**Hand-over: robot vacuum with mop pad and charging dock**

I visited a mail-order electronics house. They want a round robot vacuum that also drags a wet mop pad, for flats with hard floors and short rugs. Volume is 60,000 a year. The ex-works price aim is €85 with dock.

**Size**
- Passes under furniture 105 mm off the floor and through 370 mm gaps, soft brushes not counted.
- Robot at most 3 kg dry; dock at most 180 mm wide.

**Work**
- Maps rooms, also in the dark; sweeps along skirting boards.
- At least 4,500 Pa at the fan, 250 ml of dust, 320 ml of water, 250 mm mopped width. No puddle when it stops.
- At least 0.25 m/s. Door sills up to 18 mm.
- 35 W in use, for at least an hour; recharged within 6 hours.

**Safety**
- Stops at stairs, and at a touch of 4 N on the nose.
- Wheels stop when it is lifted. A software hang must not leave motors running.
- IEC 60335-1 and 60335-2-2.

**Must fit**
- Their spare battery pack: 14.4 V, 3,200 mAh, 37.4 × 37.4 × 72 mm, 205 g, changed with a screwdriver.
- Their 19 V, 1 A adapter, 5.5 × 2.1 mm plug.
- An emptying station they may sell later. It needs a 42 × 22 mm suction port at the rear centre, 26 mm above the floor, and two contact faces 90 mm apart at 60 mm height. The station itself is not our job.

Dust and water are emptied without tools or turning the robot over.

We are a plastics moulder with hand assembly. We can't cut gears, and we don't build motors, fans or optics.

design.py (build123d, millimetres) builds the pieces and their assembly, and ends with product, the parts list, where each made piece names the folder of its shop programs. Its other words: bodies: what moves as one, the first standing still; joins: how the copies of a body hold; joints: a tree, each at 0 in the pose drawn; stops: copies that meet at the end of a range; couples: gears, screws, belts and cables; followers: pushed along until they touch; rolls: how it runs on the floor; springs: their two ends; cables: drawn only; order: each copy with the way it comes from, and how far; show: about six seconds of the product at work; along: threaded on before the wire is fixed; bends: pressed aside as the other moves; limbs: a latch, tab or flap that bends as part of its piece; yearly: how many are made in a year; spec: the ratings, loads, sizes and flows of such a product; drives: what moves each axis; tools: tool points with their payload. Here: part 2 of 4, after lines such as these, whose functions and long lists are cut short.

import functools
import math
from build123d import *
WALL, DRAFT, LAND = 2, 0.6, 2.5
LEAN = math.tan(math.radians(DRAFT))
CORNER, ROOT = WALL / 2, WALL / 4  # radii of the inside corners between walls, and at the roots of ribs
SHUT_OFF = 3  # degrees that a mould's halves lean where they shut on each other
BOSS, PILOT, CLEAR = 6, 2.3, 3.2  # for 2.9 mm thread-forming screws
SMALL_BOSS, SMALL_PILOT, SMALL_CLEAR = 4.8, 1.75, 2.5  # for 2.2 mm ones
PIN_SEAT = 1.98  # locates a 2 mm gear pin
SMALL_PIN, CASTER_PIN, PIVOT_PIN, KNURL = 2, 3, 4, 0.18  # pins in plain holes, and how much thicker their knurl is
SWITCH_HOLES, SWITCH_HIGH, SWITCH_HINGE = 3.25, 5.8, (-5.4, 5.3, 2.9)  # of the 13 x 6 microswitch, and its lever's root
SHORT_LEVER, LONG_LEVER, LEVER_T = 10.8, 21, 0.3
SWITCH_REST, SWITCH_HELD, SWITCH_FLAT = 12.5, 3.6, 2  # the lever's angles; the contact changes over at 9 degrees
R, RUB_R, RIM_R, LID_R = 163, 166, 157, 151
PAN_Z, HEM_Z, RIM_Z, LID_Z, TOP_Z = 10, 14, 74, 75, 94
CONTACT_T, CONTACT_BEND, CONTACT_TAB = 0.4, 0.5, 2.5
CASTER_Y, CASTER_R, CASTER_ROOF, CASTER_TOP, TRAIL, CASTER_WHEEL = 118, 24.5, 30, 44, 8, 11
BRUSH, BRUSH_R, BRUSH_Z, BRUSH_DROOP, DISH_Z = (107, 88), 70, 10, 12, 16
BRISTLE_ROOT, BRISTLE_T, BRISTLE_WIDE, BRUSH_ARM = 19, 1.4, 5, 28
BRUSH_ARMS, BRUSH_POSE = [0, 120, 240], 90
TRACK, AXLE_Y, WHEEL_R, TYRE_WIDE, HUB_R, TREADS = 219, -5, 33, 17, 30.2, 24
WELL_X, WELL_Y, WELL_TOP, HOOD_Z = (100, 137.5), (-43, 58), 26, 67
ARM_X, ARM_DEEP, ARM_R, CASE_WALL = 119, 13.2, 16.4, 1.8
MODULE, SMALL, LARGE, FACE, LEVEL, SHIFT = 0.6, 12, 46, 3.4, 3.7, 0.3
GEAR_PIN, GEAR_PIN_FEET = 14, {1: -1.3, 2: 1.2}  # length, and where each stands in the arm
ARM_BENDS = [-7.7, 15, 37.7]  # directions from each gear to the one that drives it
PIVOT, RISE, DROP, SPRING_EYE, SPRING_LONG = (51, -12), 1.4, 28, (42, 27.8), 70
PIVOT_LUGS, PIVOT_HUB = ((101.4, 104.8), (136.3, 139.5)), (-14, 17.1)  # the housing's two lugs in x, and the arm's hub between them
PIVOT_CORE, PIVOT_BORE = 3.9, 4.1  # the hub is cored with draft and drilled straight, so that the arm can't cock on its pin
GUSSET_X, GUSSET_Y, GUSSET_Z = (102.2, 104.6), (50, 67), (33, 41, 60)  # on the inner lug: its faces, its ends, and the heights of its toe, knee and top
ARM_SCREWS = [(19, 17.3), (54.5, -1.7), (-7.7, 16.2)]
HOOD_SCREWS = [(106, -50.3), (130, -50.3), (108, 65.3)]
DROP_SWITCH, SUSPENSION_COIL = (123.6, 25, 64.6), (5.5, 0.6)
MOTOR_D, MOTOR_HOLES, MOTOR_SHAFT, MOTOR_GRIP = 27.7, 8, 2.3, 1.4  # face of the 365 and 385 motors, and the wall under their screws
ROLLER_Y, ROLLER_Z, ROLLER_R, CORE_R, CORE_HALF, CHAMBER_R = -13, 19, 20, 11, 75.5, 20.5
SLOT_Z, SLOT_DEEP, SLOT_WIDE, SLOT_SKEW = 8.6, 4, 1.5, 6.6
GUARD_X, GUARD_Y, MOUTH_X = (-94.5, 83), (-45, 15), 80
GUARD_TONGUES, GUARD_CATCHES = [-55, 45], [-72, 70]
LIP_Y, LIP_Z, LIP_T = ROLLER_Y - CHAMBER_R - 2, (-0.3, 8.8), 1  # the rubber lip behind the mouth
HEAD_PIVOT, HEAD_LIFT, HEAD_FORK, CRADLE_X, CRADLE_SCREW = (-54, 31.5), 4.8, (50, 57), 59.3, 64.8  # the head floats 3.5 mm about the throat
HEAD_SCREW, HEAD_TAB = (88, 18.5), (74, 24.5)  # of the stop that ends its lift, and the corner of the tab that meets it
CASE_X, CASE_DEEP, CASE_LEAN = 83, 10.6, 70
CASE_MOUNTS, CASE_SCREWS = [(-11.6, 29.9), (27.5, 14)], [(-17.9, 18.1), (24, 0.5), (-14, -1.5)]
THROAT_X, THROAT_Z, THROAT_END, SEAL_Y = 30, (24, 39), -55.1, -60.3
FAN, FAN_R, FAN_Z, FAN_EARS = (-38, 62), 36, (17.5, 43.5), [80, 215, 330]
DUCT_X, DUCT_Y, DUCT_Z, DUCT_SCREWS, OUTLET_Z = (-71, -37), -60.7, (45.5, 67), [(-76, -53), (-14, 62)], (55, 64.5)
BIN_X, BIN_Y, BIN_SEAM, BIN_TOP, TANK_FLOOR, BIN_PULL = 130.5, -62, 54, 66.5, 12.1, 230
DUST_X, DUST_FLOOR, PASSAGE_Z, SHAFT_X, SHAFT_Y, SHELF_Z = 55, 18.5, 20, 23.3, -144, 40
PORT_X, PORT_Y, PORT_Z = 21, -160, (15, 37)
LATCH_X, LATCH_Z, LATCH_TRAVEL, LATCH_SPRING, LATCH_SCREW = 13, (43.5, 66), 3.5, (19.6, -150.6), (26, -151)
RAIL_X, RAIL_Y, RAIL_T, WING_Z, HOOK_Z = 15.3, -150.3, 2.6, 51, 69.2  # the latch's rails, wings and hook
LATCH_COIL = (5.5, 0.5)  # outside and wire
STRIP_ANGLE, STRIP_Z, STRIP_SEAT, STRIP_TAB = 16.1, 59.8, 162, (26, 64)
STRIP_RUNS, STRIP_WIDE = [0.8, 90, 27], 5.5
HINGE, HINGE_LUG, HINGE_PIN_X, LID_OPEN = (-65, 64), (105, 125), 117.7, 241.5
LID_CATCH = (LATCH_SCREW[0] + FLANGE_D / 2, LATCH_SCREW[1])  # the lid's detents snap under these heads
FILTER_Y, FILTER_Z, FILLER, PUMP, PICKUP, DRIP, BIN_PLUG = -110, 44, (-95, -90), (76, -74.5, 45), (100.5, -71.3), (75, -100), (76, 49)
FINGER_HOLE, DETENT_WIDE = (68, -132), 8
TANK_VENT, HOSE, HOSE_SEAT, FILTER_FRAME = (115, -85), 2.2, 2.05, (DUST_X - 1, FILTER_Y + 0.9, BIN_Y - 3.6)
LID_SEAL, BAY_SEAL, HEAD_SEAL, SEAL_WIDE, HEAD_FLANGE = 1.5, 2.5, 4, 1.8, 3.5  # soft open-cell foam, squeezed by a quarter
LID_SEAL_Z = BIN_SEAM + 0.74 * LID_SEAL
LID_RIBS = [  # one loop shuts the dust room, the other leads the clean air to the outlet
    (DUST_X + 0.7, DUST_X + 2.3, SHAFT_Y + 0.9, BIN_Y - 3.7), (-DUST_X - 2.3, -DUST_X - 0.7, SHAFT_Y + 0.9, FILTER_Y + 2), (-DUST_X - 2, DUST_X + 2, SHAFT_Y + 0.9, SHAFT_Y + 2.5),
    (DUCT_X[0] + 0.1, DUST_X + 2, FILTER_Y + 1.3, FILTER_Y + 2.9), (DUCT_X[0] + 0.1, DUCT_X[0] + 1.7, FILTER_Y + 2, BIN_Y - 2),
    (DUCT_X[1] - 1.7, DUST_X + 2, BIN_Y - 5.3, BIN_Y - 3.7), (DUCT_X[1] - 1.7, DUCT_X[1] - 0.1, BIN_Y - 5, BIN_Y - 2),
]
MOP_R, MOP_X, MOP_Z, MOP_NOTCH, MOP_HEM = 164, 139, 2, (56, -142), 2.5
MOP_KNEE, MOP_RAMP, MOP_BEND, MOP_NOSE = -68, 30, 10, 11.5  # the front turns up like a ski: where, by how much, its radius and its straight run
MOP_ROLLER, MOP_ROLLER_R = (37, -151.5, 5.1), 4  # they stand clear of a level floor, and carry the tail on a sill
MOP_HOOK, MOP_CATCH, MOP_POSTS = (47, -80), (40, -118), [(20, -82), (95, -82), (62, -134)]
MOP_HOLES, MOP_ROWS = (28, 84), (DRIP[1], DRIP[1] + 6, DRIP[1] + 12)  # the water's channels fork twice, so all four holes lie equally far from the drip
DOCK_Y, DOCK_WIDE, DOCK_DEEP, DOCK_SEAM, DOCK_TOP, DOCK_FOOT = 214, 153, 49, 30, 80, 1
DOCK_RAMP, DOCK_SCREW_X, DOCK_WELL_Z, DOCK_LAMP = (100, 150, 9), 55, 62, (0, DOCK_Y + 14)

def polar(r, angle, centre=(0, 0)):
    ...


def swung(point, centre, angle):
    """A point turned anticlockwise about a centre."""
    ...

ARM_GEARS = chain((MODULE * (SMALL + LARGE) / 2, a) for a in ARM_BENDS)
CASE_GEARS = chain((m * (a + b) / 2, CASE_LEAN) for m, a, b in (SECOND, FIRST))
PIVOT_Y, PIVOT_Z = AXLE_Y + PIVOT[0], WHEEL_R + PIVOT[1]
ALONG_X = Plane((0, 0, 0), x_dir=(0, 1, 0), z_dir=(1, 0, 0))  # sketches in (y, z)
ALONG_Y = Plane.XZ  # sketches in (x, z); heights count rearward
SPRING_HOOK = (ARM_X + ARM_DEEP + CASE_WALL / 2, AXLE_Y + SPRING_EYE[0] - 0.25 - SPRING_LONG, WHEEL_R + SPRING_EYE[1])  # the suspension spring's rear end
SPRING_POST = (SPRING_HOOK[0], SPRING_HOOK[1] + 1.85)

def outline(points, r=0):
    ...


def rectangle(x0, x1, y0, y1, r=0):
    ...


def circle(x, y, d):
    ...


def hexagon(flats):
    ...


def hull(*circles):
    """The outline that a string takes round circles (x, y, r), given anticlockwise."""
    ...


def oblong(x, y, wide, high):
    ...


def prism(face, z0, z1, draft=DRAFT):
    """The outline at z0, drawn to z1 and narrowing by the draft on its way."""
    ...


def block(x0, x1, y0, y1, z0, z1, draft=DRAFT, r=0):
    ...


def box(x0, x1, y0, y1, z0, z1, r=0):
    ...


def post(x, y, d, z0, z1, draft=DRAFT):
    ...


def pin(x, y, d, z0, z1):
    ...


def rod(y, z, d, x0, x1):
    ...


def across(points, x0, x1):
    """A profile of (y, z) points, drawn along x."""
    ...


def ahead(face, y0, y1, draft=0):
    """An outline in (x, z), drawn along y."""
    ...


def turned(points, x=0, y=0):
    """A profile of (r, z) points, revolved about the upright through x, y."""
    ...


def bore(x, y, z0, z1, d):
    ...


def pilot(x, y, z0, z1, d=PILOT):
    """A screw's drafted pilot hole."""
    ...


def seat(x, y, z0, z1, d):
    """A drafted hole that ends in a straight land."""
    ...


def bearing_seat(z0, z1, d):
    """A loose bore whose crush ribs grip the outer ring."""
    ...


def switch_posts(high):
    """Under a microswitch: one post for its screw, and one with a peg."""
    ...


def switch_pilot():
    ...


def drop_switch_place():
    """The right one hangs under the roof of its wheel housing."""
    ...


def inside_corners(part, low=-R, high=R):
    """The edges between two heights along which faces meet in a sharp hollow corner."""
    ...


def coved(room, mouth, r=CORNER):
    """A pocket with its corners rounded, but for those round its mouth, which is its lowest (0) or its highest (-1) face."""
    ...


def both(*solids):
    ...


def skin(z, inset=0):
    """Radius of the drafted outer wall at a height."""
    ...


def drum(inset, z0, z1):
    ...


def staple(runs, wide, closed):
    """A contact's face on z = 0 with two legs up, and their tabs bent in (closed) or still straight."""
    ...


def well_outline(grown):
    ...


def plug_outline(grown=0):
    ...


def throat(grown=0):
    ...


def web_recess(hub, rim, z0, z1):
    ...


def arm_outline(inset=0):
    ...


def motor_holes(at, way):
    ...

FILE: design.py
def gear_case(shape, deep, motor, way, lugs):
    """A tray with a bearing seat under the output, a motor face and lugs for its cover."""
    with BuildPart() as case:
        add([prism(shape(), 0, deep), post(0, 0, 19.6, 0, -5)])
        add(prism(shape(CASE_WALL), CASE_WALL, deep + 1, -DRAFT), mode=Mode.SUBTRACT)
        fillet(inside_corners(case.part).group_by(Axis.Z)[-1], ROOT)  # the gears' tips leave room for no more
        add([post(*at, SMALL_BOSS + 0.2, 0, deep) for at in lugs])
        add([bearing_seat(-5, 0, 16), pin(0, 0, 14, -1, 3), pin(*motor, 10.1, -1, 3)], mode=Mode.SUBTRACT)
        add([pin(*at, d, z, CASE_WALL) for at in motor_holes(motor, way) for d, z in ((2.8, -1), (5.2, MOTOR_GRIP))], mode=Mode.SUBTRACT)
        add([pilot(*at, deep, 1.2, SMALL_PILOT) for at in lugs], mode=Mode.SUBTRACT)
    return case.part


def spring_lug():
    """The eye that the suspension spring hooks into."""
    y, z = SPRING_EYE
    return hull((y, z, 1.8), (y + 4, z - 0.2, 1.8)) + outline([(y + 1, z - 6), (y + 10, z - 6), (y + 5.3, z + 0.6), (y + 1, z + 0.6)])


def drop_fin():
    """It meets the drop switch's lever in the last 3 degrees of the drop."""
    x, y, z = DROP_SWITCH
    face = y + SWITCH_HINGE[1] + (x - SWITCH_HINGE[0] - ARM_X) * math.tan(math.radians(SWITCH_HELD)) + LEVER_T / 2
    dropped = [(face, z - 11.3), (face + 6, z - 12.2), (face + 2, z - 2.7), (face, z - 2.7)]
    return outline([swung((u - AXLE_Y, v - WHEEL_R), PIVOT, -DROP) for u, v in dropped])


@functools.cache
def make_right_gear_arm(cored=False):
    with BuildPart() as arm:
        add(gear_case(arm_outline, ARM_DEEP, ARM_GEARS[3], ARM_BENDS[2], ARM_SCREWS))
        add([*(post(*PIVOT, 7.8, 0, end) for end in PIVOT_HUB), prism(drop_fin(), 0, 4)])
        add([Location((*PIVOT, 0), (0, 0, -41)) * web for web in (*(block(-6.9, -1, y - 1, y + 1, 0, ARM_DEEP) for y in (-2.6, 2.6)), box(-6.9, -1, -2.6, 2.6, 0, CASE_WALL))])  # a channel joins the hub to the case
        add([post(*ARM_GEARS[1], 5, 1, 1.9), post(*ARM_GEARS[1], 5, 0, -2.6), post(*ARM_GEARS[2], 5, 1, 1.9 + LEVEL)])
        fillet(inside_corners(arm.part).filter_by(GeomType.CIRCLE).sort_by(SortBy.LENGTH)[-1], CORNER)  # round the bearing's seat
        add([pilot(*PIVOT, end, 0, PIVOT_CORE) if cored else bore(*PIVOT, end, 0, PIVOT_BORE) for end in PIVOT_HUB], mode=Mode.SUBTRACT)
        add([seat(*ARM_GEARS[k], 1.9 + (k - 1) * LEVEL, foot, PIN_SEAT) for k, foot in GEAR_PIN_FEET.items()], mode=Mode.SUBTRACT)
    return arm.part


@functools.cache
def make_right_arm_cover():
    top = ARM_DEEP + CASE_WALL
    with BuildPart() as cover:
        add([prism(face, ARM_DEEP, top, 0) for face in (arm_outline(), spring_lug(), *(circle(*at, SMALL_BOSS) for at in ARM_SCREWS))])
        lip = prism(arm_outline(CASE_WALL + 0.05), ARM_DEEP - 1, ARM_DEEP, 0) - prism(arm_outline(CASE_WALL + 1.2), 0, top, 0)
        add(lip - [pin(*ARM_GEARS[2], 31, 0, top), pin(*ARM_SCREWS[0], 6, 0, top)])  # lapped joint
        add([post(*ARM_GEARS[1], 4.8, ARM_DEEP, 2.2 + LEVEL + FACE), pin(*ARM_GEARS[2], 4.8, ARM_DEEP - 0.2, top + 1.5)])
        add([bore(0, 0, ARM_DEEP, top + 1, 5.15), *(pin(*ARM_GEARS[k], 2.06, 0, foot + GEAR_PIN + 0.1) for k, foot in GEAR_PIN_FEET.items()), *(pin(*at, SMALL_CLEAR, 0, 20) for at in ARM_SCREWS), pin(*ARM_GEARS[3], 4, ARM_DEEP - 1, ARM_DEEP + 0.5)], mode=Mode.SUBTRACT)
        add(pin(*SPRING_EYE, 1.6, 0, 20), mode=Mode.SUBTRACT)
    return cover.part


def motor_notch():
    return block(WELL_X[0] - 4, ARM_X, 9.2, WELL_Y[1] + 6, WELL_TOP, 61, SHUT_OFF) & block(0, PIVOT_LUGS[0][0], 0, 70, WELL_TOP, 61)


def hood_windows():
    """Open from above: the corner over the inner lug, and the channel that the spring is hooked in through."""
    (x, y, z), half = SPRING_HOOK, SUSPENSION_COIL[0] / 2 + 0.3
    return [block(WELL_X[0] - 5, PIVOT_LUGS[0][1] + 0.5, PIVOT_Y - 7, WELL_Y[1] + 4, PIVOT_Z + 9.5, 75, -SHUT_OFF), block(x - half, x + half, WELL_Y[0] - 4, y + SPRING_LONG + 2, z - half - 0.3, 75, -SHUT_OFF)]


def inner_lug_side():
    """All that lies inboard of the inner lug's drafted face."""
    return block(WELL_X[0] - 30, PIVOT_LUGS[0][1], PIVOT_Y - 7, WELL_Y[1] + 1, PIVOT_Z + 9.5, PIVOT_Z - 7)


def lug_gusset():
    """It ties the inner lug to the front wall and to the screw's tab."""
    (heel, toe), (toe_z, knee_z, top), wall = GUSSET_Y, GUSSET_Z, WELL_Y[1]
    slope = [(toe, toe_z), (toe, top), (wall + WALL + CORNER, top)]
    knee = [(heel, WELL_TOP), (wall + WALL / 2, WELL_TOP), (wall + WALL / 2, knee_z)]
    with BuildPart() as gusset:
        add([block(*GUSSET_X, wall, toe, WELL_TOP, top), block(GUSSET_X[0], HOOD_SCREWS[2][0], wall, wall + WALL, WELL_TOP, top)])
        fillet(inside_corners(gusset.part), CORNER)
        add(across(slope, *WELL_X), mode=Mode.SUBTRACT)
        add(block(*GUSSET_X, *GUSSET_Y, WELL_TOP, top) & across(knee, *WELL_X))
    return gusset.part


@functools.cache
def make_right_wheel_housing():
    """It carries the arm, its spring and the drop switch, and comes out with them after three screws."""
    (x0, _), (y0, y1), (inner, outer), (post_x, post_y) = WELL_X, WELL_Y, PIVOT_LUGS, SPRING_POST
    stop_y, stop_z = swung((AXLE_Y + ARM_SCREWS[2][0], WHEEL_R + ARM_SCREWS[2][1]), (PIVOT_Y, PIVOT_Z), -RISE)
    shelf = SPRING_HOOK[2] - SUSPENSION_COIL[0] / 2 - 0.6
    with BuildPart() as hood:
        add([prism(well_outline(WALL), WELL_TOP, HOOD_Z), block(x0 - 1.5, ARM_X + 2, AXLE_Y - 17, AXLE_Y + 17, HOOD_Z - 1, HOOD_Z + 3)])
        add([box(x - 3.6, x + 3.6, y - math.copysign(6.8, y), y + math.copysign(3.3, y), WELL_TOP, WELL_TOP + WALL, 1) for x, y in HOOD_SCREWS])
        add([coved(prism(well_outline(0), WELL_TOP, HOOD_Z - WALL), 0), coved(block(x0 + 0.45, ARM_X, AXLE_Y - 15, AXLE_Y + 15, HOOD_Z - 4, HOOD_Z + 1), 0)], mode=Mode.SUBTRACT)
        add([motor_notch(), *hood_windows(), *(pin(*at, CLEAR, 20, 30) for at in HOOD_SCREWS)], mode=Mode.SUBTRACT)
        add(block(ARM_X + 2.5, ARM_X + 10, stop_y - 1.2, stop_y + 1.2, HOOD_Z - 1, stop_z + SMALL_BOSS / 2 + 0.06))  # this rib ends the arm's rise
        # pivot lugs
        web = hull((PIVOT_Y, PIVOT_Z, 4.5), (y1 - 2.9, PIVOT_Z + 7, 2.5), (y1 - 6, PIVOT_Z + 7, 2.5)) + rectangle(y1 - 2.9, y1 + 0.9, WELL_TOP, PIVOT_Z + 9.5)
        add([ALONG_X * prism(web.clean(), inner[1], inner[0], 0) & inner_lug_side(), lug_gusset()])
        add(block(outer[0], outer[1] - 1.2, PIVOT_Y - 4, PIVOT_Y + 4, WELL_TOP, HOOD_Z - 1, -DRAFT))
        add(block(*outer, PIVOT_Y - 4, PIVOT_Y + 4, WELL_TOP, PIVOT_Z - 4))
        add(rod(PIVOT_Y, PIVOT_Z, PIVOT_PIN, x0, outer[1] + 1), mode=Mode.SUBTRACT)
        # the spring's post on its shelf, and the drop switch's seat
        add([box(post_x - 2.7, post_x + 2.7, y0 - 1, post_y + 2.6, shelf - 2.4, shelf), post(post_x, post_y, 3.05, shelf - 1, HOOD_Z - 1)])
        add([*(drop_switch_place() * p for p in switch_posts(HOOD_Z - 1 - DROP_SWITCH[2])), post(DROP_SWITCH[0] + SWITCH_HOLES, DROP_SWITCH[1], 4.4, HOOD_Z - 1, HOOD_Z + 3)])
        add([drop_switch_place() * switch_pilot(), box(DROP_SWITCH[0] - 1.4, post_x, DROP_SWITCH[1] - 11.5, DROP_SWITCH[1] - 6, HOOD_Z - 3, HOOD_Z + 1)], mode=Mode.SUBTRACT)  # its leads leave through the roof
    return hood.part


def mirrored(piece, plane):
    with BuildPart() as left:
        add(piece)
        mirror(about=plane, mode=Mode.REPLACE)
    return left.part


def make_left_gear_arm(cored=False):
    return mirrored(make_right_gear_arm(cored), Plane.XY)


def make_left_arm_cover():
    return mirrored(make_right_arm_cover(), Plane.XY)


def make_left_wheel_housing():
    return mirrored(make_right_wheel_housing(), Plane.YZ)


def wheel_rim():
    return post(0, 0, 2 * HUB_R, 0, TYRE_WIDE)


def make_wheel_hub():
    with BuildPart() as hub:
        add([post(0, 0, 2 * HUB_R, 0, WALL), *(Rot(0, 0, 60 * k) * block(4, HUB_R - 1.5, -0.7, 0.7, 1, 10) for k in range(6))])
        fillet(inside_corners(hub.part), ROOT)
        add(wheel_rim() - coved(post(0, 0, 2 * HUB_R - 4.6, WALL, TYRE_WIDE + 1, -DRAFT) - post(0, 0, 10.5, 1, TYRE_WIDE + 2), -1))
        add(pin(0, 0, 11, 13, TYRE_WIDE + 2), mode=Mode.SUBTRACT)
        add([prism(hexagon(6.47), 4.2, 14, -DRAFT), pin(0, 0, 6.4, -1, 2.6), pin(0, 0, CLEAR, 0, 5)], mode=Mode.SUBTRACT)
    return hub.part


def make_tyre():
    mid, floor = TYRE_WIDE / 2, WHEEL_R - 1.1
    chevron = [(0.4, -3.5), (1.9, -3.5), (0.3, 0), (1.9, 3.5), (0.4, 3.5), (-1.2, 0)]
    shoulders = [[(3, s * 3.5), (4.6, s * 3.5), (5.8, s * 9), (4.2, s * 9)] for s in (1, -1)]
    with BuildPart() as tyre:
        add(turned([(0, 0), (WHEEL_R - 0.8, 0), (WHEEL_R, 0.8), (WHEEL_R, TYRE_WIDE - 0.8), (WHEEL_R - 0.8, TYRE_WIDE), (0, TYRE_WIDE)]))
        add([wheel_rim(), *(web_recess(floor, 40, mid + s * 3.7 - 0.5, mid + s * 3.7 + 0.5) for s in (1, -1))], mode=Mode.SUBTRACT)
        grooves = [across([(y, mid + z) for y, z in groove], floor - 0.4, 40) for groove in (chevron, *shoulders)]
        add([Rot(0, 0, 360 * k / TREADS) * g for k in range(TREADS) for g in grooves], mode=Mode.SUBTRACT)
    return tyre.part


def coil(outer, wire, long):
    with BuildPart() as spring:
        with BuildSketch():
            Circle(outer / 2)
            Circle(outer / 2 - wire, mode=Mode.SUBTRACT)
        extrude(amount=long)
    return spring.part


def make_suspension_spring():
    outer, wire = SUSPENSION_COIL
    with BuildPart() as spring:
        add(coil(outer, wire, SPRING_LONG))
        add(rod(0, (outer - wire) / 2, outer - 2 * wire - 0.04, -outer, outer).rotate(Axis.Z, 90), mode=Mode.SUBTRACT)  # the rear hook's eye
        add(box(-1, 1, 0, outer, SPRING_LONG - 2.2, SPRING_LONG), mode=Mode.SUBTRACT)  # the front hook's gap
    return spring.part


# Caster
def caster_bowl(inset):
    r, z = CASTER_R - 1 - inset, 6 + inset
    with BuildPart() as bowl:
        with BuildSketch(Plane.XZ):
            Polygon((0, z), (r - 0.2, z), (r + 0.05, 27), (0, 27), align=None)
            fillet(vertices().group_by(Axis.Y)[0].sort_by(Axis.X)[-1], 13 - inset)
        revolve(axis=Axis.Z)
    return bowl.part


def caster_slot(grown, top):
    return block(-11.3 - grown, 11.3 + grown, -TRAIL - 12 - grown, 4.4 + grown, 5, top, r=3 + grown)


def make_caster_fork():
    with BuildPart() as fork:
        add(caster_bowl(0) - caster_bowl(WALL))
        add(caster_slot(2, 26) & caster_bowl(1))
        add(caster_slot(0, 28), mode=Mode.SUBTRACT)
        add([box(-12, 12, -4, 5, 24, 26), post(0, 0, 8, 25, CASTER_ROOF - 0.1)])  # bridge for the stem
        add([block(x - 0.8, x + 0.8, 7.5, 30, 0, 22) - caster_bowl(0.7) for x in (-10, 0, 10)], mode=Mode.SUBTRACT)
        add(both(block(13.6, 16.5, -TRAIL - 4, -TRAIL + 4, 5, 20, r=1)), mode=Mode.SUBTRACT)  # windows at the axle's ends
        add([bore(0, 0, 24, 31, 3.94), rod(-TRAIL, CASTER_WHEEL, CASTER_PIN, -25, 25)], mode=Mode.SUBTRACT)
    return fork.part


def make_caster_wheel():
    half = 10.9
    with BuildPart() as wheel:
        with BuildSketch(Plane.XZ):
            with BuildLine():
                ThreePointArc((CASTER_WHEEL - 1.5, -half), (CASTER_WHEEL, 0), (CASTER_WHEEL - 1.5, half))
                Polyline((CASTER_WHEEL - 1.5, half), (8.1, half), (7.9, 1), (3.3, 1), (3.1, half), (1.66, half), (1.57, LAND), (1.57, -LAND), (1.66, -half), (3.1, -half), (3.3, -1), (7.9, -1), (8.1, -half), (CASTER_WHEEL - 1.5, -half))
            make_face()
        revolve(axis=Axis.Z)
    return wheel.part


def make_caster_stem():
    groove = CASTER_TOP - 24 + 0.1
    with BuildPart() as stem:
        add(turned([(0, -1.3), (3.2, -1.3), (3.5, -1), (3.5, 0), (2, 0), (2, groove), (1.6, groove), (1.6, groove + 0.65), (2, groove + 0.65), (2, groove + 2.2), (1.7, groove + 2.5), (0, groove + 2.5)]))
    return stem.part


# Roller module
def arch(r, x0, x1):
    lean = 7.5 * math.tan(math.radians(1))
    a, b = (ROLLER_Y - r, ROLLER_Z), (ROLLER_Y + r, ROLLER_Z)
    feet = Wire.make_polygon([b, (b[0] + lean, PAN_Z + WALL), (a[0] - lean, PAN_Z + WALL), a], close=False)
    face = Face(Wire([Edge.make_three_point_arc(a, (ROLLER_Y, ROLLER_Z + r), b), *feet.edges()]))
    return ALONG_X * prism(face, x0 - 1, x1 + 1, 0) & block(x0, x1, -60, 40, PAN_Z, 50)


def bearing_pocket(grown):
    return block(-93.3 - grown, -82, ROLLER_Y - 8.3 - grown, ROLLER_Y + 8.3 + grown, PAN_Z + WALL, ROLLER_Z + 8.1 + grown)


def under_throat(top):
    half = THROAT_X + WALL + THROAT_Z[0] * math.tan(math.radians(SHUT_OFF))
    return block(-half, half, THROAT_END - 5, ROLLER_Y, 0, top, SHUT_OFF) & box(-40, 40, -70, ROLLER_Y - CHAMBER_R - 1, 0, top)


@functools.cache
def make_roller_housing():
    foot, (y, z), ear_y, ear_z = PAN_Z + WALL, HEAD_PIVOT, ROLLER_Y + CASE_MOUNTS[0][0], ROLLER_Z + CASE_MOUNTS[0][1]
    with BuildPart() as housing:  # its flange lands on the chassis when the robot is lifted
        add(box(GUARD_X[0] - 2, CASE_X, GUARD_Y[0] - 3, GUARD_Y[1] + 3, foot, foot + WALL))
        add([arch(CHAMBER_R + WALL, -86, CASE_X + 2) & box(-100, CASE_X, -50, 50, 0, 50), bearing_pocket(WALL)])
        fillet(inside_corners(housing.part), CORNER)
        add(both(*(block(x, x + 2.2, y - 3.6, ROLLER_Y - 14, foot + 1, z + 3.5) for x in HEAD_FORK)))  # forks for the pivot pins
        fillet(inside_corners(housing.part, foot + WALL), ROOT)
        add(under_throat(foot + 4), mode=Mode.SUBTRACT)
        add(block(-THROAT_X - 4, THROAT_X + 4, ROLLER_Y - 22.9, ROLLER_Y - 21, THROAT_Z[0] - WALL, foot) & under_throat(30))
        add(block(CASE_X - 3, CASE_X + 2, ROLLER_Y - 23, 19.6, foot, 40.3) & box(0, CASE_X, -50, 50, 0, 50))  # face for the gear case
        add(block(CASE_X - 3, CASE_X + 2, ear_y - 3.8, ear_y + 3.8, foot, ear_z + 3.6) & box(0, CASE_X, -50, 50, 0, 60))
        add(block(-THROAT_X - WALL, THROAT_X + WALL, THROAT_END - 1, ROLLER_Y - 2, THROAT_Z[0] - WALL, THROAT_Z[1] + WALL) & box(-40, 40, THROAT_END, 0, 0, 50))
        fillet(inside_corners(housing.part).sort_by(SortBy.LENGTH)[-1], CORNER)  # under the throat
        add(block(-THROAT_X - HEAD_FLANGE, THROAT_X + HEAD_FLANGE, THROAT_END - 1, THROAT_END + 1.8, THROAT_Z[0] - HEAD_FLANGE, THROAT_Z[1] + HEAD_FLANGE) & box(-40, 40, THROAT_END, 0, 0, 50))
        add(box(HEAD_TAB[0], CASE_X, GUARD_Y[1], HEAD_TAB[1], foot, foot + WALL))
        add([coved(arch(CHAMBER_R, -84, CASE_X - 2.5), 0), coved(bearing_pocket(0), 0, ROOT), ahead(throat(), THROAT_END, ROLLER_Y - 4, DRAFT)], mode=Mode.SUBTRACT)
        add([ALONG_X * prism(hull((ROLLER_Y, ROLLER_Z, 10), (ROLLER_Y, 0, 10.4)), 78, 90, 0), *(rod(ROLLER_Y + y, ROLLER_Z + z, CLEAR, CASE_X - 3.5, 90) for y, z in CASE_MOUNTS)], mode=Mode.SUBTRACT)
        add([box(x - 6.5, x + 6.5, GUARD_Y[1] - 5.2, GUARD_Y[1], 10, 15) for x in GUARD_TONGUES] + [box(x - 5, x + 5, GUARD_Y[0], GUARD_Y[0] + 4, 10, 15) for x in GUARD_CATCHES], mode=Mode.SUBTRACT)
        add(both(rod(y, z, CASTER_PIN, HEAD_FORK[0] - 1, CRADLE_X)), mode=Mode.SUBTRACT)
    return housing.part


def head_stop_z():
    return swung((HEAD_TAB[1], PAN_Z + 2 * WALL), HEAD_PIVOT, HEAD_LIFT)[1] + 0.02


def make_head_stop():
    (x, y), z, wall = HEAD_SCREW, head_stop_z(), WELL_X[0] - WALL - 0.3
    with BuildPart() as stop:  # its straight side lies against the wheel well, so that it can't turn
        add(prism(outline([(HEAD_TAB[0], y + 4), (x - 3.5, y + 4), (x - 3.5, y - 3.4), (wall, y - 3.4), (wall, y + 9.5), (HEAD_TAB[0], y + 9.5)], 1), z, z + 2.4, 0))
        add([post(x, y, BOSS + 0.2, z + 1, 15), post(x, y, BOSS + 0.2, z + 1, 25)])
        add(pilot(x, y, 15, 23.6), mode=Mode.SUBTRACT)
    return stop.part


def case_outline(inset=0):
    output, middle, motor = ((*at, r - inset) for at, r in zip(CASE_GEARS, (11.8, 21.3, 13)))
    return hull(output, middle, motor, middle)


def make_roller_gear_case():
    with BuildPart() as case:
        add(gear_case(case_outline, CASE_DEEP, CASE_GEARS[2], CASE_LEAN, CASE_SCREWS))
        add([post(*at, BOSS, 0, CASE_DEEP - 1) for at in CASE_MOUNTS] + [pin(*CASE_GEARS[1], 5.6, 1, 1.9)])
        add([pilot(*at, 0, CASE_DEEP - 2.2) for at in CASE_MOUNTS] + [bore(*CASE_GEARS[1], 1.9, -1, 2.97)], mode=Mode.SUBTRACT)
    return case.part


def make_roller_gear_cover():
    top = CASE_DEEP + CASE_WALL
    with BuildPart() as cover:
        add([prism(face, CASE_DEEP, top, 0) for face in (case_outline(), *(circle(*at, SMALL_BOSS) for at in CASE_SCREWS))])
        add(prism(case_outline(CASE_WALL + 0.05), CASE_DEEP - 1, CASE_DEEP, 0) - [prism(case_outline(CASE_WALL + 1.2), 0, top, 0), pin(*CASE_GEARS[1], 43, 0, top)])
        add(pin(*CASE_GEARS[1], 5.6, CASE_DEEP, top + 0.8))  # it shuts the cluster's pin in
        add(Pos(*CASE_GEARS[1]) * web_recess(14.5, 18.1, CASE_DEEP - 1, CASE_DEEP + 0.5), mode=Mode.SUBTRACT)  # room for the gate's vestige on the cluster's rim
        add([bore(*CASE_GEARS[1], CASE_DEEP, top - 0.25, 3.06), *(pin(*at, SMALL_CLEAR, 0, 20) for at in CASE_SCREWS)], mode=Mode.SUBTRACT)
    return cover.part


def guard_profile(low, high):
    underside = [(GUARD_Y[0] + 0.2, 6), (ROLLER_Y - CHAMBER_R, 4.5), (ROLLER_Y + CHAMBER_R, 6), (GUARD_Y[1] - 0.2, PAN_Z)]
    return [(y, z + low) for y, z in underside] + [(y, z + high) for y, z in underside[::-1]]


def make_roller_guard():
    x0, x1, top = GUARD_X[0] + 0.2, GUARD_X[1] - 0.2, PAN_Z + WALL
    rear, front, edge = ROLLER_Y - CHAMBER_R, ROLLER_Y + CHAMBER_R, GUARD_Y[0] + 0.2
    with BuildPart() as guard:
        add(across(guard_profile(0, WALL), x0, x1))
        add([block(x0 + 0.3, x1 - 0.3, front + 0.1, front + 1.7, 7, top), block(x0 + 0.3, x1 - 0.3, rear - 1.7, rear - 0.1, 5.5, top), block(x0 + 0.3, x0 + 1.9, rear - 1, front + 1, 6.2, top)])
        add(block(-MOUTH_X - 1.6, MOUTH_X + 1.6, LIP_Y - LIP_T - 1.6, rear - 1, 5.5, LIP_Z[1] + 1.5))
        add(block(-MOUTH_X - 0.1, MOUTH_X + 0.1, LIP_Y - LIP_T - 0.05, LIP_Y + 0.05, LIP_Z[1], 4, -DRAFT), mode=Mode.SUBTRACT)  # slot for the lip
        add([block(x, x + 1.6, ROLLER_Y - 6, ROLLER_Y + 6, 6, z) for x, z in ((-86, ROLLER_Z - 8.1), (-89.8, ROLLER_Z - 2))])  # they hold the bearing block
        add(box(-MOUTH_X, MOUTH_X, rear, front, 0, 15), mode=Mode.SUBTRACT)
        for x in GUARD_TONGUES:
            add([block(x - 6, x + 6, GUARD_Y[1] - 2.6, GUARD_Y[1] - 0.2, 10.5, top + WALL + 1.7), box(x - 5.6, x + 5.6, GUARD_Y[1] - 2, GUARD_Y[1] + 2, top + WALL + 0.1, top + WALL + 1.7)])
        for x in GUARD_CATCHES:  # their 45 degree ramps let go when the lip is pulled
            add([block(x - 4.5, x + 4.5, edge + 0.05, edge + 1.2, 7, top + 4.4), across([(edge + 0.5, top + 1.35), (edge - 0.6, top + 2.45), (edge - 0.6, top + 2.8), (edge + 0.5, top + 4.4)], x - 3.9, x + 3.9)])
    return guard.part


def make_floor_lip():
    return sheet(rectangle(-MOUTH_X, MOUTH_X, *LIP_Z, 0.5), None, LIP_T)


def slot_place(row, side):
    """Where a half row stands on the roller: x along the row, y outward."""
    return Rot(90 * row, 0, 0) * Location((side * CORE_HALF / 2, 0, SLOT_Z), (0, 0, side * SLOT_SKEW)) * Rot(90, 0, 0)


def vee(half, reach):
    """A strip along one row, seen from outside."""
    slope = math.tan(math.radians(SLOT_SKEW))
    return outline([(x * reach, (abs(x) * reach - CORE_HALF / 2) * slope + y * half) for x, y in ((-1, -1), (0, -1), (1, -1), (1, 1), (0, 1), (-1, 1))])


def make_roller_core():
    half = SLOT_WIDE / 2 + 0.03
    with BuildPart() as core:
        add(rod(0, 0, 2 * CORE_R, -CORE_HALF, CORE_HALF))
        add([Rot(90 * row, 0, 0) * prism(vee(half + 1.4, CORE_HALF + 1), SLOT_Z - 0.6, SLOT_Z + SLOT_DEEP) & box(-CORE_HALF, CORE_HALF, -20, 20, -20, 20) for row in range(4)])  # ribs that back the blades and bristles
        add([Rot(90 * row, 0, 0) * prism(vee(half, CORE_HALF + 1), SLOT_Z, SLOT_Z + SLOT_DEEP + 1, -DRAFT) for row in range(4)], mode=Mode.SUBTRACT)
        add(post(0, 1, 3.4, SLOT_Z, SLOT_Z + SLOT_DEEP))  # a pad for the gate
        add(both(ALONG_X * post(0, 0, 15, CORE_HALF, 1)), mode=Mode.SUBTRACT)
    return core.part


def make_roller_blade():
    half, high = CORE_HALF / 2 - 1, ROLLER_R - SLOT_Z
    with BuildPart() as blade:
        with BuildSketch():
            with BuildLine():
                Polyline((half, high - 0.5), (half, 0), (-half, 0), (-half, high - 0.5))
                ThreePointArc((-half, high - 0.5), (0, high), (half, high - 0.5))
            make_face()
        extrude(amount=SLOT_WIDE / 2, both=True)
    return blade.part


def make_bristle_strip():
    half, high = CORE_HALF / 2 - 1, ROLLER_R - SLOT_Z
    with BuildPart() as strip:
        add(box(-half, half, 0, SLOT_DEEP + 0.2, -SLOT_WIDE / 2, SLOT_WIDE / 2))
        add([Solid.make_cone(0.7, 1.6, high - SLOT_DEEP - 0.2 - 0.5 * (k / 6) ** 2, Plane((5.8 * k, SLOT_DEEP, 0), z_dir=(0, 1, 0))) for k in range(-6, 7)])
    return strip.part


def make_roller_drive_cap():
    with BuildPart() as cap:
        add(turned([(0, -3), (7.1, -3), (7.4, -2.6), (7.4, 0), (13, 0), (13, WALL), (0, WALL)]))
        add(prism(hexagon(6.6), -3, WALL, -DRAFT), mode=Mode.SUBTRACT)
    return cap.part


def make_roller_end_cap():
    with BuildPart() as cap:
        add(turned([(1.1, 0), (5.8, 0), (5.8, -3), (7.1, -3), (7.4, -2.6), (7.4, 0), (13, 0), (13, WALL), (3.4, WALL), (3.3, 6), (2.52, 6), (2.52, 10.7), (2.2, 11), (1.25, 11)]))
    return cap.part


def make_bearing_block():
    with BuildPart() as holder:
        add(block(-8, 8, -8, 8, 6.5, 0, r=2.5))
        add([bearing_seat(0, 5, 11), post(0, 0, 8.6, 4, 5.4)], mode=Mode.SUBTRACT)
    return holder.part

# Side brush
def brush_line(r):
    return BRUSH_Z - r * math.tan(math.radians(BRUSH_DROOP))


def make_bristle_bundle(free=False):
    """Free, it is straight and points 5.6 mm under the floor; the floor bends it so that its outer third lies flat."""
    half, slope = BRISTLE_T / 2, math.tan(math.radians(BRUSH_DROOP))
    knee = (BRUSH_Z - half) / slope
    line = [(r, brush_line(r)) for r in (BRISTLE_ROOT, BRUSH_R)] if free else [(BRISTLE_ROOT, brush_line(BRISTLE_ROOT)), (knee, half), (BRUSH_R, half)]
    with BuildPart() as bundle:
        with BuildSketch(Plane.XZ) as side:
            Polygon(*((r, z - half) for r, z in line), *((r, z + half) for r, z in line[::-1]), align=None)
            if not free:
                fillet(side.vertices().filter_by_position(Axis.X, knee - 1, knee + 1), 60)
        extrude(amount=BRISTLE_WIDE / 2, both=True)
    return bundle.part


def make_brush_hub():
    arm = ahead(outline([(r, brush_line(r) + z) for r, z in ((10, -1.5), (BRUSH_ARM, -1.6), (BRUSH_ARM, 1.6), (10, 1.5))]), -4, 4) & block(0, 40, -3.6, 3.6, 2, 12)
    bundle = make_bristle_bundle()
    with BuildPart() as hub:
        add(turned([(0, 6), (6, 6.2), (10, 6.8), (11.5, 8), (11.4, 14), (9.8, 14), (9.7, 8.8), (4.1, 8.2), (4, 14), (0, 14)]))
        add([Rot(0, 0, a) * (arm - bundle) for a in BRUSH_ARMS])
        add(box(-2.03, 2.03, -2.03, 2.03, 8.9, 15), mode=Mode.SUBTRACT)  # for the 4 mm square shaft
        add(both(box(1.5, 2.2, -1.5, 1.5, 10.55, 11.6)))  # two lips snap into the shaft's grooves
        add(both(box(1.4, 2.9, -1.5, 1.5, 5, 10.55)), mode=Mode.SUBTRACT)  # windows under them
    return hub.part


# Air duct and seals
def duct_room(inset, z0, z1, draft=DRAFT):
    x, half = sum(DUCT_X) / 2, (DUCT_X[1] - DUCT_X[0]) / 2 - inset
    head = hull((x, FAN[1] - 6, half), (*FAN, half + 1))
    plan = (head + rectangle(x - half, x + half, DUCT_Y + inset, FAN[1] - 6)).clean().face()
    return prism(plan.fillet_2d(CORNER, plan.vertices().group_by(Axis.Y)[0]) if inset else plan, z0, z1, draft)


def outlet(grown=0):
    return rectangle(DUCT_X[0] + 2.5 - grown, DUCT_X[1] - 2.5 + grown, OUTLET_Z[0] - grown, OUTLET_Z[1] + grown, 1 + grown)


def make_air_duct():
    with BuildPart() as duct:
        add(duct_room(0, DUCT_Z[0] + 1.6, DUCT_Z[1]))
        add(duct_room(1.8, DUCT_Z[0] + 1.6, DUCT_Z[1] - 1.8), mode=Mode.SUBTRACT)
        fillet(inside_corners(duct.part), 0.9 * CORNER)
        add(ahead(outlet(), DUCT_Y - 1, DUCT_Y + 3.5), mode=Mode.SUBTRACT)
    return duct.part


def make_duct_floor():
    z0, z1 = DUCT_Z[0], DUCT_Z[0] + 1.6
    with BuildPart() as floor:
        add([duct_room(0, z0, z1, 0), duct_room(1.9, z1, z1 + 1.2, 0) - duct_room(3.1, z1, z1 + 2, 0)])
        add([box(x - 8 * (x > DUCT_X[0]) - 3.6 * (x < DUCT_X[0]), x + 8 * (x < DUCT_X[0]) + 3.6 * (x > DUCT_X[0]), y - 3.6, y + 3.6, z0, z1, 1.5) for x, y in DUCT_SCREWS])
        add([pin(*FAN, 25, z0 - 1, z1 + 1), *(pin(*at, CLEAR, z0 - 1, z1 + 1) for at in DUCT_SCREWS)], mode=Mode.SUBTRACT)
    return floor.part


def sheet(outer, inner, thick):
    with BuildPart() as cut:
        extrude(outer - inner if inner else outer, amount=thick, dir=(0, 0, 1))
    return cut.part


def make_fan_seal():
    return sheet(circle(0, 0, 34), circle(0, 0, 25), 3)


def make_throat_seal():
    return sheet(throat(SEAL_WIDE), throat(), BAY_SEAL)


def make_head_seal():
    return sheet(throat(HEAD_FLANGE), throat(), HEAD_SEAL)


def make_pack_pad():
    return sheet(rectangle(-8, 8, -24, 30, 2), None, 1)


def make_duct_seal():
    return sheet(outlet(SEAL_WIDE), outlet(), BAY_SEAL)


def make_exhaust_foam():
    return sheet(rectangle(-14, 14, -13, 13, 1), None, 8)


def make_inlet_flap():
    return sheet(rectangle(-THROAT_X - 2, THROAT_X + 2, 0, 19.5, 2), None, 0.5)


def make_port_flap():
    """Its two wings lie shut on the port under the fan's suction."""
    return sheet(rectangle(0.3 - PORT_X, PORT_X - 0.3, PORT_Z[0] + 0.3, PORT_Z[1] - 0.3, 2.2), circle(0, sum(PORT_Z) / 2, SMALL_CLEAR), 1)


# Bin and tank
def bin_skin(inset, z0, z1):
    return drum(inset, z0, z1) & block(-BIN_X + inset - 2 * LEAN, BIN_X - inset + 2 * LEAN, -180, BIN_Y - inset + 2 * LEAN, HEM_Z - 2, 70)


def inner_drum():
    return post(0, 0, 2 * (R - 2.6), DUST_FLOOR, 70, -DRAFT)


def strip_tab(grown=0):
    return ahead(rectangle(STRIP_TAB[0] - grown, STRIP_TAB[1] + grown, BIN_SEAM - 4, BIN_TOP - 2.5 + grown, 2), -170, -140)


def strip_place(side):
    angle = side * STRIP_ANGLE - 90
    return Plane((*polar(STRIP_SEAT + CONTACT_T, angle), STRIP_Z), x_dir=(*polar(1, angle + 90), 0), z_dir=(*polar(-1, angle), 0)).location


def strip_seat():
    """The flat that the right rear strip lies on, and the slots for its legs."""
    half = STRIP_WIDE / 2 + 0.1
    legs = [(strip_place(1) * Pos(s * (STRIP_RUNS[2] / 2 + 0.75), 0, 1.2)).position for s in (1, -1)]
    return strip_place(1) * box(-15, 15, -half, half, -2, CONTACT_T), [box(p.X - 1.1, p.X + 1.1, p.Y - 3, p.Y + 3, STRIP_Z - half - 0.15, STRIP_Z + half + 0.15) for p in legs]


def shaft(grown, z0, z1, draft):
    return block(-SHAFT_X - grown, SHAFT_X + grown, -180, SHAFT_Y + grown, z0, z1, draft)


def pump_pocket(grown, draft=-DRAFT):
    return block(DUST_X + 2.5 - 2 * grown, 104 + grown, -82 - grown, BIN_Y - 2.5 + 2 * grown, PUMP[2] - grown, 60, draft)


def port_window():
    return rectangle(-PORT_X, PORT_X, *PORT_Z, 2.5)


def port_mouths():
    """The port's recess and its screw's hole, and on either side a way to the dust room."""
    way = ahead(rectangle(4, PORT_X - 3, DUST_FLOOR + 1.5, PORT_Z[1] - 3, 2), PORT_Y - 1, SHAFT_Y + 4)
    return [ahead(port_window(), -170, PORT_Y), ALONG_Y * pilot(0, sum(PORT_Z) / 2, -PORT_Y, -PORT_Y - 6, SMALL_PILOT), *both(way)]


def tank_room(grown=0):
    """Both wings and the passage that joins them; it opens downward."""
    wings = both(block(DUST_X + WALL - grown, 140, -180, -50, HEM_Z - 1, BIN_SEAM - WALL + grown))
    room = wings[0].fuse(wings[1], block(-60, 60, BIN_Y - 11 - grown, -50, HEM_Z - 1, PASSAGE_Z + grown)) & bin_skin(WALL - grown, HEM_Z - 1, 60)
    return room - pump_pocket(WALL - grown)


@functools.cache
def make_bin_body():
    hinge_y, hinge_z = HINGE
    with BuildPart() as body:
        add(bin_skin(0, HEM_Z, BIN_SEAM))
        # rooms for water, dust, pump and latch
        dust = block(-DUST_X, DUST_X, -180, BIN_Y - 2.5, DUST_FLOOR, 60, -DRAFT) & inner_drum()
        walls = [shaft(2.3, 10, 70, DRAFT), block(-60, 60, SHAFT_Y - 0.4, SHAFT_Y + 3, 10, 70), block(-60, 60, BIN_Y - 13, -50, 10, PASSAGE_Z + WALL)]
        add([*dust.cut(*walls).solids(), tank_room(), pump_pocket(0)], mode=Mode.SUBTRACT)
        fillet(inside_corners(body.part), CORNER)
        add(both(*(block(DUST_X - 3.9, DUST_X + 1, y - 0.8, y + 0.8, DUST_FLOOR - 1, top) for y, top in ((-104, FILTER_Z), (FILTER_Y - 1, BIN_SEAM - 3)))))  # ledges for the filter
        add(both(block(DUST_X - 3.9, DUST_X + 1, -70.8, -69.2, PASSAGE_Z + 1, FILTER_Z)))
        fillet(inside_corners(body.part), ROOT)
        add(both(post(*LATCH_SCREW, BOSS + 0.6, DUST_FLOOR - 1, BIN_SEAM)))
        chamber = [shaft(WALL, HEM_Z, 20, -DRAFT), *both(post(*LATCH_SCREW, BOSS + 0.6, HEM_Z, 20, -DRAFT))]  # the port chamber's walls stand on the tank floor, whose weld shuts it
        under_floor = box(-DUST_X, DUST_X, -180, BIN_Y - 13, HEM_Z, DUST_FLOOR - WALL) & drum(WALL, HEM_Z, 20)
        add(coved(under_floor - chamber, 0, ROOT), mode=Mode.SUBTRACT)
        port_wall, port_boss = block(-30, 30, -190, PORT_Y + WALL + 0.1, SHELF_Z, HEM_Z - 1), block(-2.3, 2.3, PORT_Y, PORT_Y + 7.2, SHELF_Z, sum(PORT_Z) / 2 - 2.3)
        under_shelf = coved(shaft(0, HEM_Z, SHELF_Z - WALL, DRAFT) - port_wall, 0) - port_boss
        add([under_shelf, shaft(0, SHELF_Z, 60, -DRAFT) & inner_drum(), block(-LATCH_X - 0.3, LATCH_X + 0.3, -170, -150, SHELF_Z, 60, -DRAFT)], mode=Mode.SUBTRACT)
        # apron under the port, and the tabs that carry the rear strips
        add(ahead(outline([(-36, HEM_Z), (-24, 8), (24, 8), (36, HEM_Z)]), -170, -140) & turned([(R - 1.9, 7), (R - 0.15, 7), (R, HEM_Z), (R - WALL, HEM_Z)]))
        add(both((strip_tab() & drum(0, BIN_SEAM - 1, BIN_TOP)) - inner_drum()))
        # water pipes, spring pegs, the latch's guides and the hinge's lugs
        add([post(*DRIP, 7.4, BIN_SEAM - 1, HEM_Z), post(*PICKUP, 5.6, PUMP[2] - 1, HEM_Z + 1.5), *both(post(*LATCH_SPRING, 3.6, SHELF_Z - 1, SHELF_Z + 4))])
        slot, cheek = RAIL_T / 2 + 0.1, (LATCH_X + 0.3, RAIL_X + 0.6)  # the latch's rails run between cheeks over their whole height
        add(both(*(block(*cheek, *span, SHELF_Z - 1, top) for *span, top in ((RAIL_Y + slot, SHAFT_Y - 0.3, LATCH_Z[1]), (RAIL_Y - slot, RAIL_Y - 8.2, LATCH_Z[1]), (SHAFT_Y - 1, SHAFT_Y + 1, BIN_SEAM), (RAIL_Y - 7, RAIL_Y - 10.9, BIN_SEAM)))))
        lug = hull((hinge_y, hinge_z, 2.1), (hinge_y, BIN_SEAM - 3, 2.3))
        add(both(ALONG_X * prism(lug, 100, 130, 0) & block(*HINGE_LUG, -80, -50, BIN_SEAM, 70)))
        # port, inlet, water ways and holes
        add([*port_mouths(), ahead(throat(), BIN_Y - 4, BIN_Y + 1), ahead(plug_outline(), BIN_Y - 4, BIN_Y + 1)], mode=Mode.SUBTRACT)
        add([pin(*FILLER, 16, 50, 60), pin(*DRIP, HOSE_SEAT, BIN_SEAM - 7, 60), post(*DRIP, 3.3, BIN_SEAM - 6, HEM_Z - 1, -DRAFT), post(*PICKUP, HOSE_SEAT, PUMP[2], HEM_Z, -DRAFT)], mode=Mode.SUBTRACT)
        add(both(pin(*TANK_VENT, 6, 50, 60)), mode=Mode.SUBTRACT)  # air leaves each wing as it fills, and enters as the pump draws; a water-repellent mesh keeps the water in
        add(both(pilot(*LATCH_SCREW, BIN_SEAM, 44), post(LATCH_SCREW[0] + 0.3, LATCH_SCREW[1], 3.3, HEM_Z, 42.5), rod(*HINGE, SMALL_PIN, HINGE_PIN_X - 0.3, 128)), mode=Mode.SUBTRACT)
        flat, slots = strip_seat()
        add(both(flat, *slots), mode=Mode.SUBTRACT)
    return body.part


def make_tank_floor():
    (x, y), (hook_x, hook_y) = MOP_CATCH, MOP_HOOK
    with BuildPart() as floor:
        add(pin(0, 0, 2 * R - 1.4, TANK_FLOOR, HEM_Z) & box(-BIN_X + 0.3, BIN_X - 0.3, -180, BIN_Y - 0.3, 0, 20))
        add(box(-36.5, 36.5, -180, -140, 0, 20) - pin(0, 0, 2 * (R - 2.3), 0, 20), mode=Mode.SUBTRACT)
        outer, inner = ((circle(0, 0, 2 * (R - inset)) & rectangle(DUST_X + inset, BIN_X - inset, -180, BIN_Y - inset)).face() for inset in (2.2, 3.4))
        add(both(prism(outer.fillet_2d(CORNER, outer.vertices()) - inner, HEM_Z, HEM_Z + 1.2, 0) - box(50, 70, BIN_Y - 12, BIN_Y - 3.5, 0, 20)))  # they locate it for the weld
        add([pin(*DRIP, 3, 10, 16), *both(box(x - 3.5, x + 0.1, y - 4.4, y + 4.4, 10, 16), box(hook_x - 4.3, hook_x + 4.3, hook_y - 5.4, hook_y + 0.1, 10, 16))], mode=Mode.SUBTRACT)
    return floor.part


def bin_lid_notches():
    """Room for the hinge's lugs, the strips' tabs, the latch, the outgoing air and the pump."""
    hinge_notch = block(HINGE_LUG[0] - 1, HINGE_LUG[1] + 1, -90, -50, BIN_SEAM - 1, 70, SHUT_OFF) & block(0, 140, HINGE[0] - 11, -40, BIN_SEAM - 1, 70)
    return [
        *both(hinge_notch, strip_tab(0.25) - drum(WALL + 1, 45, 70)), box(-140, 140, HINGE[0] - 1, -50, 50, LID_SEAL_Z),
        block(-LATCH_X - 0.5, LATCH_X + 0.5, -170, RAIL_Y, BIN_SEAM - 1, 70), block(-RAIL_X - 1, RAIL_X + 1, RAIL_Y - 8.7, SHAFT_Y - 0.1, BIN_SEAM - 1, 70),
        *(block(*span, BIN_Y - 4, -50, BIN_SEAM - 1, BIN_TOP - WALL, SHUT_OFF) for span in ((DUCT_X[0] + 2.5, DUCT_X[1] - 2.5), (DUST_X + 5, HINGE_LUG[0] + 1))),
    ]


def make_bin_lid():
    (hinge_y, hinge_z), (x, y) = HINGE, LID_CATCH
    under = BIN_TOP - WALL
    with BuildPart() as lid:
        add(bin_skin(0, under, BIN_TOP))
        # ribs, the hinge's knuckles, two detents and the finger holes that pull them open
        add([block(*rib, under + 0.5, LID_SEAL_Z) for rib in LID_RIBS])
        fillet(inside_corners(lid.part), ROOT)
        add(bin_skin(0, BIN_SEAM, BIN_TOP) - coved(bin_skin(WALL, BIN_SEAM - 1, under), 0))  # skirt
        add(both(block(DUST_X + 1.5, 76, *LID_RIBS[2][2:], under + 0.5, LID_SEAL_Z)))  # the rear rib bridges the skirt's notches
        add(both(block(HINGE_LUG[1] + 0.4, BIN_X - 1.5, hinge_y - 22, BIN_Y - 1.5, under + 0.5, LID_SEAL_Z)))
        add(both(block(HINGE_LUG[0] - 2.5, HINGE_LUG[1] + 1.5, hinge_y - 14, hinge_y - 4, under + 0.5, LID_SEAL_Z)))  # a collar round each lug's notch bears the open lid
        ramp = lambda u: (x + u, BIN_SEAM + (u + 0.2) * math.tan(math.radians(35)))  # drawn free: the screw's head presses it back by 0.2
        barb, half = outline([ramp(0.5), ramp(-0.7), (x - 0.7, BIN_SEAM - 0.7), (x + 0.5, BIN_SEAM - 2.5)]), DETENT_WIDE / 2
        add(both(block(x + 0.15, x + 1.65, y - half, y + half, under + 0.5, BIN_SEAM - 2.5), ahead(barb, y - half + 0.8, y + half - 0.8)))
        add([*bin_lid_notches(), *both(rod(*HINGE, SMALL_PIN + 0.25, HINGE_LUG[1], 135), box(x - 2.3, x + 0.15, y - half, y + half, under - 1, 70), pin(*FINGER_HOLE, 16, under - 1, 70))], mode=Mode.SUBTRACT)
    return lid.part


def make_lid_seal():
    with BuildPart() as seal:
        with BuildSketch():
            add([rectangle(*rib) for rib in LID_RIBS])
        extrude(amount=LID_SEAL)
    return seal.part


def make_bin_latch():
    (z0, z1), back, half = LATCH_Z, SHAFT_Y - 0.3, RAIL_T / 2
    flare = half + (z1 - z0) * LEAN
    with BuildPart() as latch:
        add([ahead(rectangle(-LATCH_X, LATCH_X, z0, z1), RAIL_Y, end, DRAFT) & pin(0, 0, 2 * skin(z1), 40, 70) for end in (back, -165)])
        # rails, wings on the springs, and the hook with its 27 degree lead-in
        add(across([(RAIL_Y - half, z0), (RAIL_Y + half, z0), (RAIL_Y + flare, z1), (RAIL_Y - flare, z1)], -RAIL_X, RAIL_X))
        add(box(-RAIL_X - 2, RAIL_X + 2, RAIL_Y - half, RAIL_Y + half, WING_Z, BIN_SEAM))
        add(both(*(ahead(rectangle(RAIL_X + 1, SHAFT_X - 0.3, WING_Z, BIN_SEAM), RAIL_Y, RAIL_Y + reach, DRAFT) for reach in (3, -3.8))))
        add(across([(RAIL_Y, z1 - 1), (RAIL_Y, HOOK_Z), (RAIL_Y + 0.6, HOOK_Z), (back, BIN_TOP), (back, z1 - 1)], -9, 9) & ahead(rectangle(-8, 8, z0, 75), RAIL_Y, back, DRAFT))
        add(ahead(rectangle(-LATCH_X + 2.7, LATCH_X - 2.7, z0 + 2.7, z1 - 2.7, 1), back - WALL, -170, -DRAFT), mode=Mode.SUBTRACT)
    return latch.part


def make_latch_spring():
    return coil(*LATCH_COIL, WING_Z - SHELF_Z)


def make_rear_strip(closed=True):
    with BuildPart() as strip:
        add(staple(STRIP_RUNS, STRIP_WIDE, closed))
    return strip.part


def make_fill_plug():
    with BuildPart() as plug:
        add(turned([(0, 0.5), (6.2, 0.5), (6.3, -4), (7.6, -4), (8.6, -2.6), (8.25, -2.1), (8.25, 0), (10, 0), (10, 2), (0, 2)]))  # its bead snaps under the tank's roof
        add(block(-5, 5, -1, 1, 1, 7, 2))
    return plug.part


# Mop
def mop_arc():
    """The bend's length in the flat cloth."""
    return math.radians(MOP_RAMP) * (MOP_BEND + MOP_Z / 2)


def mop_outline(grown):
    """In the flat."""
    return (circle(0, 0, 2 * (MOP_R + grown)) & rectangle(-MOP_X - grown, MOP_X + grown, -180, MOP_KNEE + mop_arc() + MOP_NOSE, 5)).face()


def turned_up(face, z0, z1):
    """A flat outline, thickened and bent up at the mop's knee."""
    knee = Axis((0, MOP_KNEE, MOP_Z + MOP_BEND), (1, 0, 0))
    flat, nose = (prism(face, z0, z1, 0) & box(-200, 200, *span, -1, 20) for span in ((-200, MOP_KNEE), (MOP_KNEE + mop_arc(), 0)))
    bends = [Solid.revolve(cut, MOP_RAMP, knee) for cut in flat.faces().filter_by(Plane.XZ).group_by(Axis.Y)[-1]]
    return [flat, *bends, (Pos(0, -mop_arc()) * nose).rotate(knee, MOP_RAMP)]


def mop_channels(half):
    """From the drip to the middle, out to both sides, and on each side to two holes."""
    (first, second, third), (near, far) = MOP_ROWS, MOP_HOLES
    fork = (near + far) / 2
    runs = [(0, DRIP[0], first, first), (0, 0, first, second), (-fork, fork, second, second)]
    runs += [run for s in (1, -1) for run in ((s * fork, s * fork, second, third), (*sorted((s * near, s * far)), third, third))]
    return [(x0 - half, x1 + half, y0 - half, y1 + half) for x0, x1, y0, y1 in runs]


def make_mop_plate():
    top, (cx, cy), (hx, hy), (rx, ry, rz) = MOP_Z + WALL, MOP_CATCH, MOP_HOOK, MOP_ROLLER
    with BuildPart() as plate:
        add(turned_up(mop_outline(0), MOP_Z, top))
        add(box(-200, 200, -200, 0, PAN_Z - 0.3, 20), mode=Mode.SUBTRACT)
        add(prism(mop_outline(0), top, top + 1.5, 0) & box(-200, 200, -200, MOP_KNEE, 0, 20) - prism(mop_outline(-2.4), 0, 20, 0))  # rim
        # channels, posts, square hooks that go in first at the front, and catches behind that let go at a pull
        add([*(box(*run, top - 1, top + 3) for run in mop_channels(3.2)), *both(*(post(*at, 4, top - 1, TANK_FLOOR) for at in MOP_POSTS))])
        add([*(box(*run, top, top + 4) for run in mop_channels(1.7)), *both(*(pin(x, MOP_ROWS[2], 1.5, 0, 6) for x in MOP_HOLES))], mode=Mode.SUBTRACT)
        add(both(box(cx, cx + 2.5, cy - 4, cy + 4, 0, 6), box(hx - 4, hx + 4, hy, hy + 3, 0, 6)), mode=Mode.SUBTRACT)
        add(both(block(hx - 4, hx + 4, hy - 2.4, hy, top - 1, HEM_Z + 1.8), box(hx - 3.3, hx + 3.3, hy - 1, hy + 2.1, HEM_Z + 0.1, HEM_Z + 1.8)))
        add(both(block(cx - 1.6, cx, cy - 4, cy + 4, top - 1, HEM_Z + 2.2), ahead(outline([(cx - 0.6, HEM_Z - 0.67), (cx + 0.6, HEM_Z + 0.53), (cx + 0.6, HEM_Z + 0.85), (cx - 0.6, HEM_Z + 2.2)]), cy - 3.3, cy + 3.3)))
        # roller pockets, with a slot under each pin
        add(both(*(block(rx - x, rx + x, ry - y, ry + y, top - 1, rz + z) & pin(0, 0, 2 * R - 0.6, 0, 20) for x, y, z in ((5.8, 5.9, 1.8), (11.5, 2.6, 2.5)))))
        add(both(block(rx - 4.3, rx + 4.3, ry - 4.5, ry + 4.5, 0, 12), block(rx - 7.5, rx + 7.5, ry - 1.1, ry + 1.1, 0, rz), rod(ry, rz, SMALL_PIN, rx - 10.3, rx + 12)), mode=Mode.SUBTRACT)
        add(both(box(rx + 11.6, 75, ry - 6, ry + 6, top, 10)), mode=Mode.SUBTRACT)
    return plate.part


def make_mop_roller():
    with BuildPart() as roller:
        add(turned([(1.08, -4), (3.6, -4), (MOP_ROLLER_R, 0), (3.6, 4), (1.08, 4)]))
    return roller.part


def cloth_outline(inset):
    with BuildSketch() as shape:
        add(mop_outline(2))
        add(rectangle(-MOP_NOTCH[0], MOP_NOTCH[0], -180, MOP_NOTCH[1], 5), mode=Mode.SUBTRACT)
        fillet(shape.vertices().group_by(Axis.Y)[0], 4)
    rim = shape.sketch.face().outer_wire()
    return Face(rim.offset_2d(-inset) if inset else rim)


def make_mop_cloth():
    with BuildPart() as cloth:
        add(turned_up(cloth_outline(MOP_HEM), 0, MOP_Z))
    return cloth.part


def make_cloth_hem():
    with BuildPart() as hem:
        add(turned_up(cloth_outline(0) - cloth_outline(MOP_HEM), 0, MOP_Z))
    return hem.part


# Dock
def dock_tower(inset, z0, z1):
    inset += (z0 - DOCK_FOOT) * LEAN
    return prism(oblong(0, DOCK_Y, DOCK_WIDE - 2 * inset, DOCK_DEEP - 2 * inset), z0, z1)


def dock_ramp(inset):
    (toe, knee, high), x, gap = DOCK_RAMP, DOCK_WIDE / 2 - inset, CASTER_R + 4 + inset
    plan = outline([(x, DOCK_Y), (-x, DOCK_Y), (-x, toe + inset), (-gap, toe + inset), (-gap, knee + inset), (gap, knee + inset), (gap, toe + inset), (x, toe + inset)])
    plan = plan.fillet_2d(8, [v for v in plan.vertices() if v.Y < DOCK_Y])
    return prism(plan, DOCK_FOOT, high) & across([(toe - 1, 0), (toe - 1, 3.4 - inset), (knee + 2 * inset, high - inset - 0.01), (DOCK_Y + 1, high - inset - 0.01), (DOCK_Y + 1, 0)], -90, 90)


def dock_wells(grown):
    return both(post(DOCK_SCREW_X, DOCK_Y, 7.2 + 1.7 * grown, DOCK_SEAM - WALL, DOCK_WELL_Z - WALL + grown))


def dock_notch():
    """The way out for the adapter's lead, to either side."""
    return block(-90, 90, DOCK_Y + 0.7, DOCK_Y + 10.3, 0, 12, SHUT_OFF)
